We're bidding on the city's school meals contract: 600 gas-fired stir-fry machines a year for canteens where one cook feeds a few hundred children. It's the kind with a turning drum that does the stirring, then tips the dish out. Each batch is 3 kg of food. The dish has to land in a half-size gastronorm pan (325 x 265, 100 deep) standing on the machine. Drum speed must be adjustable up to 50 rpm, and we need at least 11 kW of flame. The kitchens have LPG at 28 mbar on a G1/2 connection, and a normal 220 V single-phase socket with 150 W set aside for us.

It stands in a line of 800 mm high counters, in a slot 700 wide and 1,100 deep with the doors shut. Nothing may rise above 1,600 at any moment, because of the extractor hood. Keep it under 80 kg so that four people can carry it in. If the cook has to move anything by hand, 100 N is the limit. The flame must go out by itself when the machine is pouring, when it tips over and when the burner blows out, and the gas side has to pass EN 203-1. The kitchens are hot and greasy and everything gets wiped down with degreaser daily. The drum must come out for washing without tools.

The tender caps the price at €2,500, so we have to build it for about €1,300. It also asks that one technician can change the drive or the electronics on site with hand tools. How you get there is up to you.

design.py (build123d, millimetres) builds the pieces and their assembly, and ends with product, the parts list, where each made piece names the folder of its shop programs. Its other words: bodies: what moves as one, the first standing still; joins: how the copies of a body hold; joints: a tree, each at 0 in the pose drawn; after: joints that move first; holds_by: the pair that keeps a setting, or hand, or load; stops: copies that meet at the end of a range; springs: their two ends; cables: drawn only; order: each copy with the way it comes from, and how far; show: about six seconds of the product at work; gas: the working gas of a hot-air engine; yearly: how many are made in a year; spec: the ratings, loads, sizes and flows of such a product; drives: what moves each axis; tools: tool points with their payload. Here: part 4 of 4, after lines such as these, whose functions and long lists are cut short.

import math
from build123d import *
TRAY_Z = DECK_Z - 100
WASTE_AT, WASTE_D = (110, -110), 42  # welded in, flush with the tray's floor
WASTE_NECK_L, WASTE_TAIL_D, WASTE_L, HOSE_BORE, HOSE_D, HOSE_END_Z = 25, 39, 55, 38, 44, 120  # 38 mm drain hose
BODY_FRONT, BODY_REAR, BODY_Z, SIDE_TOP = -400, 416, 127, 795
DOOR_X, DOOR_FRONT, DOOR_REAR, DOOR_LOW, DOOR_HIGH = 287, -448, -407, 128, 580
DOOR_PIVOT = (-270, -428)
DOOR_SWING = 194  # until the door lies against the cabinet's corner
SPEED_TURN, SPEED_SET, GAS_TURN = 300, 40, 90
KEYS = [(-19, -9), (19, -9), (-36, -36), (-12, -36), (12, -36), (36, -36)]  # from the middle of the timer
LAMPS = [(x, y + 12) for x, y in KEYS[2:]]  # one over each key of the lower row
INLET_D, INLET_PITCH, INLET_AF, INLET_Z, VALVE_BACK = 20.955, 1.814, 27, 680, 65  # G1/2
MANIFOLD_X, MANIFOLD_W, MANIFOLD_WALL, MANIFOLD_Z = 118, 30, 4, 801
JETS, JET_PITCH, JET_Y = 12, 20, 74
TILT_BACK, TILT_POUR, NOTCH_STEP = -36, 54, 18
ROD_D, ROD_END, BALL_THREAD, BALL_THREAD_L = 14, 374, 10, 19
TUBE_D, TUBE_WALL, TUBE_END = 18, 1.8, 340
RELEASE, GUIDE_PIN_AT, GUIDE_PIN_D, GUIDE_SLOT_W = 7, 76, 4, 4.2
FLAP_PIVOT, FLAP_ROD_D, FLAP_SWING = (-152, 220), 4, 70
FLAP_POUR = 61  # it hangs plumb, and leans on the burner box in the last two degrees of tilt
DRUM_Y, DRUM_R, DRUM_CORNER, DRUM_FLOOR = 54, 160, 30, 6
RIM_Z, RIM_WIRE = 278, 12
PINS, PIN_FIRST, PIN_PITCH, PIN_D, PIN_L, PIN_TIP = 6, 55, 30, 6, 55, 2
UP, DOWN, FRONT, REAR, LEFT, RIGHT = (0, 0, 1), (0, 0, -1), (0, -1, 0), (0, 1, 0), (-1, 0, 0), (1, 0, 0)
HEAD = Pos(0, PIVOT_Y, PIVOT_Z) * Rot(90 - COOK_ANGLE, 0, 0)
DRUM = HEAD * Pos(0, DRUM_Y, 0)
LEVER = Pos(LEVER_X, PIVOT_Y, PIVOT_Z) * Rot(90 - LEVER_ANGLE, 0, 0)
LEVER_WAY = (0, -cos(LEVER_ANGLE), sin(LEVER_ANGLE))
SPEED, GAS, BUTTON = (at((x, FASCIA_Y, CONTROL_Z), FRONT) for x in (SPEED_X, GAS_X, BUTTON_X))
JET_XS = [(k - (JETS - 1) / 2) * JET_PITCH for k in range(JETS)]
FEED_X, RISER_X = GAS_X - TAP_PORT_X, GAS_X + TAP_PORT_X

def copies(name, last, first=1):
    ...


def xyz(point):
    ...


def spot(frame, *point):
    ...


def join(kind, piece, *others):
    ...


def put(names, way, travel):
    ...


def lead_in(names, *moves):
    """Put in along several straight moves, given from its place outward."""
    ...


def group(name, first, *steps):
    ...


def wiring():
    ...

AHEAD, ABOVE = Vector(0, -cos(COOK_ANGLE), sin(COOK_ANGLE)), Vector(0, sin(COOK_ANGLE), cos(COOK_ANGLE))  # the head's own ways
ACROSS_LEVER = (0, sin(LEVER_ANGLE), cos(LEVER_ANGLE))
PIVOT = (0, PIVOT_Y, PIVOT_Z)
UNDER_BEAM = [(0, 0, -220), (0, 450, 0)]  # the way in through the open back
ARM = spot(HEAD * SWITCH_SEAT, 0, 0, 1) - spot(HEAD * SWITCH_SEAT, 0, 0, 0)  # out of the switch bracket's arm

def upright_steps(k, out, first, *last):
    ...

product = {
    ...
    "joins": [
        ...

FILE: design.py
        *[weld for k in (1, 2) for weld in join("weld", f"Upright shell-{k}", f"Upright skin-{k}", f"Upright sole-{k}", f"Pivot boss-{k}")],
        *[[f"Pivot boss-{k}", f"Upright skin-{k}", "weld"] for k in (1, 2)],
        *join("weld", "Upright shell-2", "Holder ring-1"),
        *join("weld", "Release tube-1", "Pawl-1"),
        *join("weld", "Cradle-1", "Left cheek-1", "Right cheek-1", "Left trunnion-1", "Right trunnion-1", "Switch bracket-1"),
        *join("weld", "Bulkhead-1", *copies("Cheek liner", 2), "Heat shield-1", *copies("Guide rod", 2)),
        *join("weld", "Flap rod-1", *copies("Cheek liner", 2)),
        *[[f"Flap stop pin-{k}", f"Cheek liner-{k}", "weld"] for k in (1, 2)],
        *join("weld", "Left cheek-1", "Cheek liner-1", "Front plate-1", "Hood-1"),
        *join("weld", "Right cheek-1", "Cheek liner-2", "Front plate-1", "Hood-1"),
        *join("weld", "Front plate-1", *copies("Guide rod", 2), "Hood front-1"),
        *join("weld", "Hood front-1", "Hood-1", "Heat shield-1"),
        *join("weld", "Rear cover-1", "Motor cover-1"),
        *join("weld", "Drum-1", "Drum rim-1", "Drum hub-1", "Drum base-1", *copies("Rake pin", 2 * PINS)),
        *join("weld", "Drum base-1", "Drum hub-1"),
        *join("press", "Head beam-1", *copies("Beam stud", 4)),
        *join("press", "Electric box-1", *copies("Box stud", 6), *copies("Box nut", 4)),
        *join("press", "Cradle-1", "Cradle stud-1", *copies("Drive stud", 4), "Cut-out nut-1"),
        *join("press", "Switch bracket-1", "Bracket stud-1"),
        *join("press", "Fascia-1", *copies("Standoff", 4)),
        *join("press", "Left fascia end-1", "Fascia nut-1", "Fascia nut-2"),
        *join("press", "Right fascia end-1", "Fascia nut-3", "Fascia nut-4"),
        *join("press", "Burner box-1", *copies("Burner nut", 4)),
        *join("press", "Left cheek-1", "Cover nut-1", "Cover nut-2"),
        *join("press", "Right cheek-1", "Cover nut-4", "Cover nut-5"),
        *join("press", "Hood-1", "Cover nut-3", "Cover nut-6"),
        *join("press", "Upright shell-1", *copies("Cable cap nut", 3)),
        *[[f"{a}-{k}", f"{b}-{k}", "press"] for k in (1, 2) for a, b in (("Manifold nut", "Manifold foot"), ("Pivot bush", "Pivot boss"))],
        *[[f"Foot-{k}", f"Leg-{k}", "press"] for k in range(1, 5)],
        *join("press", "Door-1", *copies("Hinge bush", 2)),
        *join("press", "Drum shaft-1", *copies("Bearing inner ring", 2), "Drive pin-1"),
        *join("press", "Bearing housing-1", "Shaft seal-1"),
        ["Guide pin-1", "Lever rod-1", "press"], ["Grip-1", "Release tube-1", "press"],
        ["Ball insert-1", "Ball knob-1", "press"],  # moulded in by the knob's maker
        ["Waste hose-1", "Waste-1", "press"], ["Hose clip-1", "Waste hose-1", "clamp"],
        ["Speed knob-1", "Potentiometer shaft-1", "press"], ["Gas knob-1", "Gas tap plug-1", "press"],  # a spring in each knob grips the flat
        *join("crimp", "Left side-1", *copies("Rivet nut", 3)),
        *join("crimp", "Right side-1", *copies("Rivet nut", 6, 4)),
        *[[f"Electrode wire-{k}", f"Electrode-{k}", "crimp"] for k in (1, 2)], ["Flame rod wire-1", "Flame rod-1", "crimp"],  # cemented and staked in the ceramic by its maker
        *join("crimp", "Feed pipe-1", "Union nut-1", "Union nut-2"),  # the olive bites the pipe, and the nut still turns
        *join("crimp", "Burner pipe-1", "Union nut-3", "Union nut-4"),
        *join("snap", "Worktop-1", "Deck grommet-1", *copies("Spark lead grommet", 3), "Riser grommet-1"),
        *join("snap", "Electric box-1", *copies("Box grommet", 2)),
        ["Cradle grommet-1", "Cradle-1", "snap"], ["Upright grommet-1", "Upright shell-1", "snap"],
        ["Door pull-1", "Door-1", "snap"], ["Head coupler-1", "Head beam-1", "snap"], ["Circlip-1", "Bearing housing-1", "snap"],
        *join("glue", "Fascia-1", "Speed dial-1", "Gas dial-1", "Timer panel-1", "Display window-1", "Warning label-1"), ["Timer film-1", "Timer panel-1", "glue"],
        *join("glue", "Tray-1", *copies("Wire saddle", 4)), ["Wire saddle-5", "Left side-1", "glue"],
        ["Insulation-1", "Bulkhead-1", "glue"],  # silicate cement
        ["Left cheek insulation-1", "Cheek liner-1", "glue"], ["Right cheek insulation-1", "Cheek liner-2", "glue"],  # dabs of the same cement
        *join("solder", "Control board-1", "Display-1", *copies("Timer key", len(KEYS)), *copies("Timer lamp", len(LAMPS)), *copies("Power socket", 2),
              "Heat socket-1", "Interlock socket-1", "Speed socket-1", "Switch socket-1"),
    ],

    "joints": [
        {"name": "tilt", "type": "hinge", "on": "cabinet", "moves": "head", "at": xyz(PIVOT), "axis": RIGHT, "range": [TILT_BACK, TILT_POUR],
         "holds_by": ["Pawl-1", "Index housing-1"],
         "after": {"release": RELEASE, "flap": FLAP_POUR}},  # the flap swings by itself as the head tips, not before it
        {"name": "spin", "type": "hinge", "on": "head", "moves": "drum", "at": xyz(DRUM.position), "axis": xyz(AHEAD)},
        {"name": "release", "type": "slide", "on": "head", "moves": "grip", "at": xyz(LEVER.position), "axis": xyz(LEVER_WAY), "range": [0, RELEASE]},
        {"name": "flap", "type": "hinge", "on": "head", "moves": "flap", "at": xyz(spot(HEAD, 0, *FLAP_PIVOT)), "axis": LEFT, "range": [0, FLAP_SWING]},
        {"name": "door", "type": "hinge", "on": "cabinet", "moves": "door", "at": [*DOOR_PIVOT, DOOR_LOW], "axis": DOWN, "range": [0, DOOR_SWING]},  # the magnet keeps it shut
        {"name": "gas", "type": "hinge", "on": "cabinet", "moves": "gas knob", "at": xyz(GAS.position), "axis": FRONT, "range": [-GAS_TURN, 0]},
        {"name": "speed", "type": "hinge", "on": "cabinet", "moves": "speed knob", "at": xyz(SPEED.position), "axis": FRONT,
         "range": [-SPEED_TURN / 2 - SPEED_SET, SPEED_TURN / 2 - SPEED_SET]},
        {"name": "main switch", "type": "slide", "on": "cabinet", "moves": "button", "at": xyz(BUTTON.position), "axis": REAR, "range": [0, 3]},
    ],
    "stops": [
        *[{"joint": "tilt", "at": end, "between": ["Lever rod-1", "Index housing-1"]} for end in (TILT_BACK, TILT_POUR)],
        *[{"joint": "release", "at": end, "between": ["Release tube-1", "Guide pin-1"]} for end in (0, RELEASE)],
        *[{"joint": "flap", "at": end, "between": ["Flap-1", "Flap stop pin-1"]} for end in (0, FLAP_SWING)],
        {"joint": "door", "at": 0, "between": ["Door-1", "Door magnet-1"]},
        {"joint": "door", "at": DOOR_SWING, "between": ["Door-1", "Left side-1"]},
    ],
    "springs": [{"copy": "Lock spring-1", "from": ["grip", xyz(spot(LEVER, 0, 0, TUBE_END))], "to": ["head", xyz(spot(LEVER, 0, 0, ROD_END))]}],
    # 90 W at 3000 rpm is 0.29 N m; through 60:1 at 55 % that gives 9 N m at 50 rpm. The board's current limit of 4 A leaves 7.7.
    "drives": [{"joint": "spin", "by": ["Gear motor-1", "Gear motor output-1"], "rated": 7.7, "peak": 7.7, "speed": 300}],
    "tools": [{"on": "Drum-1", "at": xyz(spot(DRUM, 0, -DRUM_R / 2, RIM_Z / 3)), "payload_kg": 3}],
    # Rails: 220 V, 2 A fuse, from the cord through the fused block to the power supply; earth studs in the box, on the beam and on the cradle.
    #        24 V, 6.5 A from the power supply to the board's J1, then through the main switch (J6), which so cuts motor and gas together.
    #        5 V, 0.5 A from the board's own converter, for controller, display and speed potentiometer.
    # Drum motor, 24 V, rated 4.7 A: MOSFET Q1 and J2, two 1 mm2 wires through the coupler and the left trunnion. No brake, no encoder.
    #        A shunt holds it to 4 A, pulse by pulse; a second at that limit (a jam), or with no current, stops drum and gas until a key is pressed.
    # Ignition unit, 24 V, 0.6 A, 1 A fuse: J3, between relay K1 and MOSFET Q2, either of which shuts the gas. The unit drives the solenoid,
    #        sparks through two high-tension leads, and senses through the flame rod's lead and its earth lead.
    # Tilt switch and thermal cut-out lie in series with K1's coil: J4, two wires through the coupler and the left trunnion. So gas flows only
    #        with the mouth 31 to 51 degrees up and the drive cool, whatever the controller does. Speed potentiometer: input J5.
    "cables": wiring(),
    # Screws and bolts behind the insulation, in the lever and in the uprights, and the ball knob, go in with thread lock; jets and gallery plugs
    # with gas paste. Uprights, burner and manifold are bedded in silicone, so that no water passes their bolts. The ball bearings have
    # high-temperature grease. Cut edges are deburred.
    "order": [
        {"put": ["Floor-1"]}, put(copies("Leg rail", 2), DOWN, 40), put("Hinge plate-1", DOWN, 20), put(copies("Leg", 4), DOWN, 20),
        put("Left side-1", LEFT, 40), put("Right side-1", RIGHT, 40),
        group("box", "Electric box-1", put(copies("Box stud", 6), LEFT, 15), put(copies("Box nut", 4), LEFT, 10)), put("@box", RIGHT, 60),
        group("beam", "Head beam-1", put(copies("Beam stud", 4), UP, 15)), put("@beam", UP, 70),
        group("rail", "Service rail-1", put("Inlet doubler-1", FRONT, 20)), put("@rail", REAR, 40),
        group("top", "Worktop-1", put("Tray-1", DOWN, 30), put("Waste-1", DOWN, 20), put("Upstand-1", REAR, 60)), put("@top", UP, 195),
        put(copies("Rivet nut", 6), REAR, 15), put(copies("Foot", 4), DOWN, 40), put("Door magnet-1", FRONT, 15), put("Magnet nut-1", REAR, 15),
        put(["Deck grommet-1", *copies("Spark lead grommet", 3), "Riser grommet-1"], UP, 10),
        put("Hose clip-1", DOWN, 30), put("Waste hose-1", DOWN, 545),  # the clip goes on slack, and is drawn tight last
        put("Wire saddle-1", FRONT, 10), put(copies("Wire saddle", 3, 2), LEFT, 10), lead_in("Wire saddle-4", (0, 10, 0), (0, 0, -160), (0, 500, 0)),
        lead_in("Wire saddle-5", (40, 0, 0), (0, 0, -200), (0, -300, 0)),
        *[group(f"manifold foot {k}", f"Manifold foot-{k}", put(f"Manifold nut-{k}", UP, 10)) for k in (1, 2)],
        group("manifold", "Manifold-1", put("Riser-1", DOWN, 10), put("@manifold foot 1", LEFT, 30), put("@manifold foot 2", RIGHT, 30),
              put(copies("Gas jet", JETS), UP, 10)),
        put("@manifold", UP, 60), lead_in(copies("Manifold screw", 2), *UNDER_BEAM),
        group("burner box", "Burner box-1", put(copies("Burner nut", 4), UP, 10)),
        group("burner", "Burner plate-1", put("@burner box", DOWN, 20), put(copies("Burner head", JETS), UP, 20), put(copies("Burner head screw", JETS), DOWN, 75),
              put(copies("Gallery plug", JETS), REAR, 15), put(["Electrode-1", "Electrode wire-1"], UP, 45), put(["Electrode-2", "Electrode wire-2"], UP, 45),
              put(["Flame rod-1", "Flame rod wire-1"], UP, 45), put([*copies("Electrode nut", 2), "Flame rod nut-1"], DOWN, 40)),
        put("@burner", UP, 70), lead_in(copies("Burner screw", 4), *UNDER_BEAM),
        group("head", "Cradle-1", put(["Cradle stud-1", *copies("Drive stud", 4), "Cut-out nut-1"], AHEAD, 20),
              group("bracket", "Switch bracket-1", put("Bracket stud-1", -ARM, 15)), put("@bracket", -AHEAD, 40),
              group("left cheek", "Left cheek-1", put(["Cover nut-1", "Cover nut-2"], AHEAD, 8)), put("@left cheek", LEFT, 40),
              group("right cheek", "Right cheek-1", put(["Cover nut-4", "Cover nut-5"], AHEAD, 8)), put("@right cheek", RIGHT, 40),
              put("Left trunnion-1", LEFT, 15), put("Right trunnion-1", RIGHT, 15),
              group("fire box", "Bulkhead-1", put("Insulation-1", ABOVE - AHEAD, 140), put(["Heat shield-1", *copies("Guide rod", 2)], AHEAD, 20),
                    put("Cheek liner-1", LEFT, 20), put("Cheek liner-2", RIGHT, 20),
                    put("Flap-1", AHEAD, 50), put(copies("Flap spacer", 2), AHEAD, 20),
                    put("Flap rod-1", RIGHT, 370), put("Flap stop pin-1", LEFT, 10), put("Flap stop pin-2", RIGHT, 10),
                    put("Left cheek insulation-1", LEFT, 25), put("Right cheek insulation-1", RIGHT, 25)),
              put("@fire box", FRONT, 380),
              put("Front plate-1", AHEAD - ABOVE, 90),
              put("Hood front-1", AHEAD, 20),
              group("hood", "Hood-1", put(["Cover nut-3", "Cover nut-6"], AHEAD, 8)), put("@hood", ABOVE, 270),
              put(["Cradle grommet-1", "Thermal cut-out-1"], -AHEAD, 15), put("Tilt switch-1", ARM, 15), put("Tilt switch nut-1", ARM, 15),
              group("spindle", "Drum shaft-1", put(["Bearing inner ring-1", "Bearing outer ring-1"], AHEAD, 90),
                    put(["Bearing inner ring-2", "Bearing outer ring-2"], -AHEAD, 90)),
              group("drive", "Bearing housing-1", put("@spindle", -AHEAD, 120), put("Circlip-1", -AHEAD, 70), put("Shaft seal-1", AHEAD, 70),
                    put(["Gear key-1", "Drive pin-1"], RIGHT, 35), put(["Gear motor-1", "Gear motor output-1"], -AHEAD, 70),
                    put("Drive plate-1", AHEAD, 70), put(copies("Gearbox screw", 4), AHEAD, 80)),
              put("@drive", -AHEAD, 140), put(copies("Drive nut", 4), -AHEAD, 25),
              group("drum", "Drum-1", put("Drum hub-1", -AHEAD, 20), put("Drum base-1", -AHEAD, 45), put("Drum rim-1", -AHEAD, 330),
                    lead_in(copies("Rake pin", PINS), ABOVE * 20, AHEAD * RIM_Z), lead_in(copies("Rake pin", 2 * PINS, PINS + 1), ABOVE * -20, AHEAD * RIM_Z)),
              put("@drum", AHEAD, 270), put("Drum nut-1", AHEAD, RIM_Z),
              *upright_steps(1, LEFT, put(copies("Cable cap nut", 3), RIGHT, 25), put("Upright grommet-1", LEFT, 10)),
              *upright_steps(2, RIGHT, put("Holder ring-1", RIGHT, 20), put("Index housing-1", RIGHT, 40), put(copies("Index screw", 3), LEFT, 40)),
              put("Lever rod-1", LEVER_WAY, 60), put("Lever screw-1", RIGHT, 20),
              group("release", "Release tube-1", put("Pawl-1", -Vector(LEVER_WAY), 25), put("Grip-1", LEVER_WAY, 180)), put("@release", LEVER_WAY, 370),
              put("Guide pin-1", ACROSS_LEVER, 25), put("Lock spring-1", LEVER_WAY, 60), put("Spring cup-1", LEVER_WAY, 70),
              put(["Ball knob-1", "Ball insert-1"], LEVER_WAY, 20),
              # The harness is drawn in on the bench, from the motor outward; its crimped contacts then click into the coupler's plug.
              put("Earth terminal-4", -AHEAD, 15), put("Earth nut-4", -AHEAD, 15), put("Cable cap-1", LEFT, 40), put(copies("Cable cap screw", 3), LEFT, 40),
              group("rear cover", "Rear cover-1", put("Motor cover-1", -AHEAD, 20)), put("@rear cover", -AHEAD, 75), put(copies("Cover screw with thread lock", 6), -AHEAD, 15)),
        put("@head", UP, 180), lead_in(copies("Upright washer", 8), *UNDER_BEAM), lead_in(copies("Upright bolt", 8), *UNDER_BEAM),
        lead_in("Head coupler-1", (0, -25, 0), (0, 0, -60), (0, -450, 0)), put("Box grommet-1", REAR, 10), put("Box grommet-2", UP, 10),
        put("Cord gland-1", REAR, 15), put("Gland nut-1", FRONT, 15), put("Mains plug-1", UP, 20),
        put(["Power supply-1", "Fused terminal block-1", *copies("Earth terminal", 2)], RIGHT, 60),
        put([*copies("Supply nut", 2), *copies("Block nut", 2), *copies("Earth nut", 2)], RIGHT, 60),
        put("Box lid-1", RIGHT, 20), put(copies("Lid screw", 4), RIGHT, 15),
        lead_in(["Ignition unit-1", "Earth terminal-3", "Earth terminal-5"], *UNDER_BEAM), lead_in([*copies("Ignition nut", 2), "Earth nut-3", "Earth nut-5"], *UNDER_BEAM),
        group("board", "Control board-1", put(["Display-1", *copies("Timer key", len(KEYS)), *copies("Timer lamp", len(LAMPS))], FRONT, 10),
              put([*copies("Power socket", 2), "Heat socket-1", "Interlock socket-1", "Speed socket-1", "Switch socket-1"], REAR, 10)),
        group("left end", "Left fascia end-1", put(copies("Fascia nut", 2), FRONT, 8)),
        group("right end", "Right fascia end-1", put(copies("Fascia nut", 4, 3), FRONT, 8)),
        group("fascia", "Fascia-1", put(copies("Standoff", 4), FRONT, 15), put("Hinge doubler-1", UP, 10), put("@left end", LEFT, 30), put("@right end", RIGHT, 30),
              put("@board", REAR, 50), put(copies("Board screw", 4), REAR, 15),
              put(["Speed potentiometer-1", "Potentiometer shaft-1"], REAR, 50), put("Potentiometer nut-1", FRONT, 25),
              put(["Gas tap-1", "Gas tap plug-1"], REAR, 50), put(copies("Tap screw", 2), FRONT, 15),
              put(["Main switch-1", "Switch light ring-1", "Switch button-1"], FRONT, 45), put("Switch nut-1", REAR, 45),
              put(["Speed dial-1", "Gas dial-1", "Timer panel-1"], FRONT, 25), put(["Display window-1", "Warning label-1"], FRONT, 10),
              put(["Timer film-1", "Speed knob-1", "Gas knob-1"], FRONT, 25)),
        put("@fascia", FRONT, 80), put(copies("Fascia screw", 4), REAR, 15),
        lead_in("Gas solenoid valve-1", (0, -50, 0), (0, 0, -130), (0, 180, 0)), put("Inlet nut-1", REAR, 30),
        group("burner pipe", "Burner pipe-1", put(copies("Union nut", 4, 3), UP, 20)), group("feed pipe", "Feed pipe-1", put(copies("Union nut", 2), UP, 20)),
        *[lead_in(pipe, (0, 0, -17), (0, 35, 0), (0, 0, -140), (0, 850, 0)) for pipe in ("@burner pipe", "@feed pipe")],
        group("door", "Door-1", put("Door pull-1", FRONT, 25), put("Hinge bush-1", DOWN, 10), put("Hinge bush-2", UP, 10)), put("@door", FRONT, 60),
        put("Hinge spacer-1", FRONT, 50), lead_in("Hinge screw-1", (0, 0, 60), (20, 0, 0), (0, 900, 0)), lead_in("Hinge screw-2", (0, 0, -60), (40, 0, 0), (0, 900, 0)),
        put("Hinge nut-1", DOWN, 15), lead_in("Hinge nut-2", (0, 0, 25), (40, 0, 0), (0, 100, 0), (0, 0, -60), (0, 800, 0)),
        put("Back panel-1", REAR, 30), put(copies("Back screw", 6), REAR, 20),
    ],
    "show": [
        {"move": {"release": RELEASE}, "seconds": 0.3},
        {"move": {"tilt": -NOTCH_STEP}, "seconds": 0.5},  # up to the notch where the flame burns
        {"move": {"release": 0}, "seconds": 0.2},
        {"move": {"spin": 600}, "seconds": 2.2, "steady": True},
        {"move": {"gas": -GAS_TURN, "release": RELEASE}, "seconds": 0.5},
        {"move": {"tilt": TILT_POUR, "flap": FLAP_POUR, "spin": 780}, "seconds": 1.4},
        {"move": {"spin": 960}, "seconds": 0.7, "steady": True},
        {"move": {"tilt": 0, "flap": 0, "spin": 1080}, "seconds": 1.2},
        {"move": {"gas": 0, "release": 0}, "seconds": 0.4},
    ],
    "spec": {
        "grams": 60000,
        "volts": 220, "watts": 150,
        "hot": {**{name: 350 for name in copies("Burner head", JETS)}, "Burner plate-1": 150, "Burner box-1": 100,
                "Drum-1": 250, "Drum base-1": 250, "Drum hub-1": 220, "Bulkhead-1": 400, "Heat shield-1": 400},  # estimates
        "mates": [["Gas solenoid valve-1", "G1/2"]],
        "flows": [
            {"of": "gas", "bar": 0.028, "in": [FEED_X, BODY_REAR + 22, INLET_Z], "out": [JET_XS[-1], JET_Y, MANIFOLD_Z + MANIFOLD_W - 2],
             "open": {"gas": 0}, "shut": {"gas": -GAS_TURN}, "bore": 2.5},
            {"of": "water", "bar": 0, "in": [*WASTE_AT, TRAY_Z - 3], "out": [*WASTE_AT, HOSE_END_Z + 3], "bore": 25},
        ],
    },
}
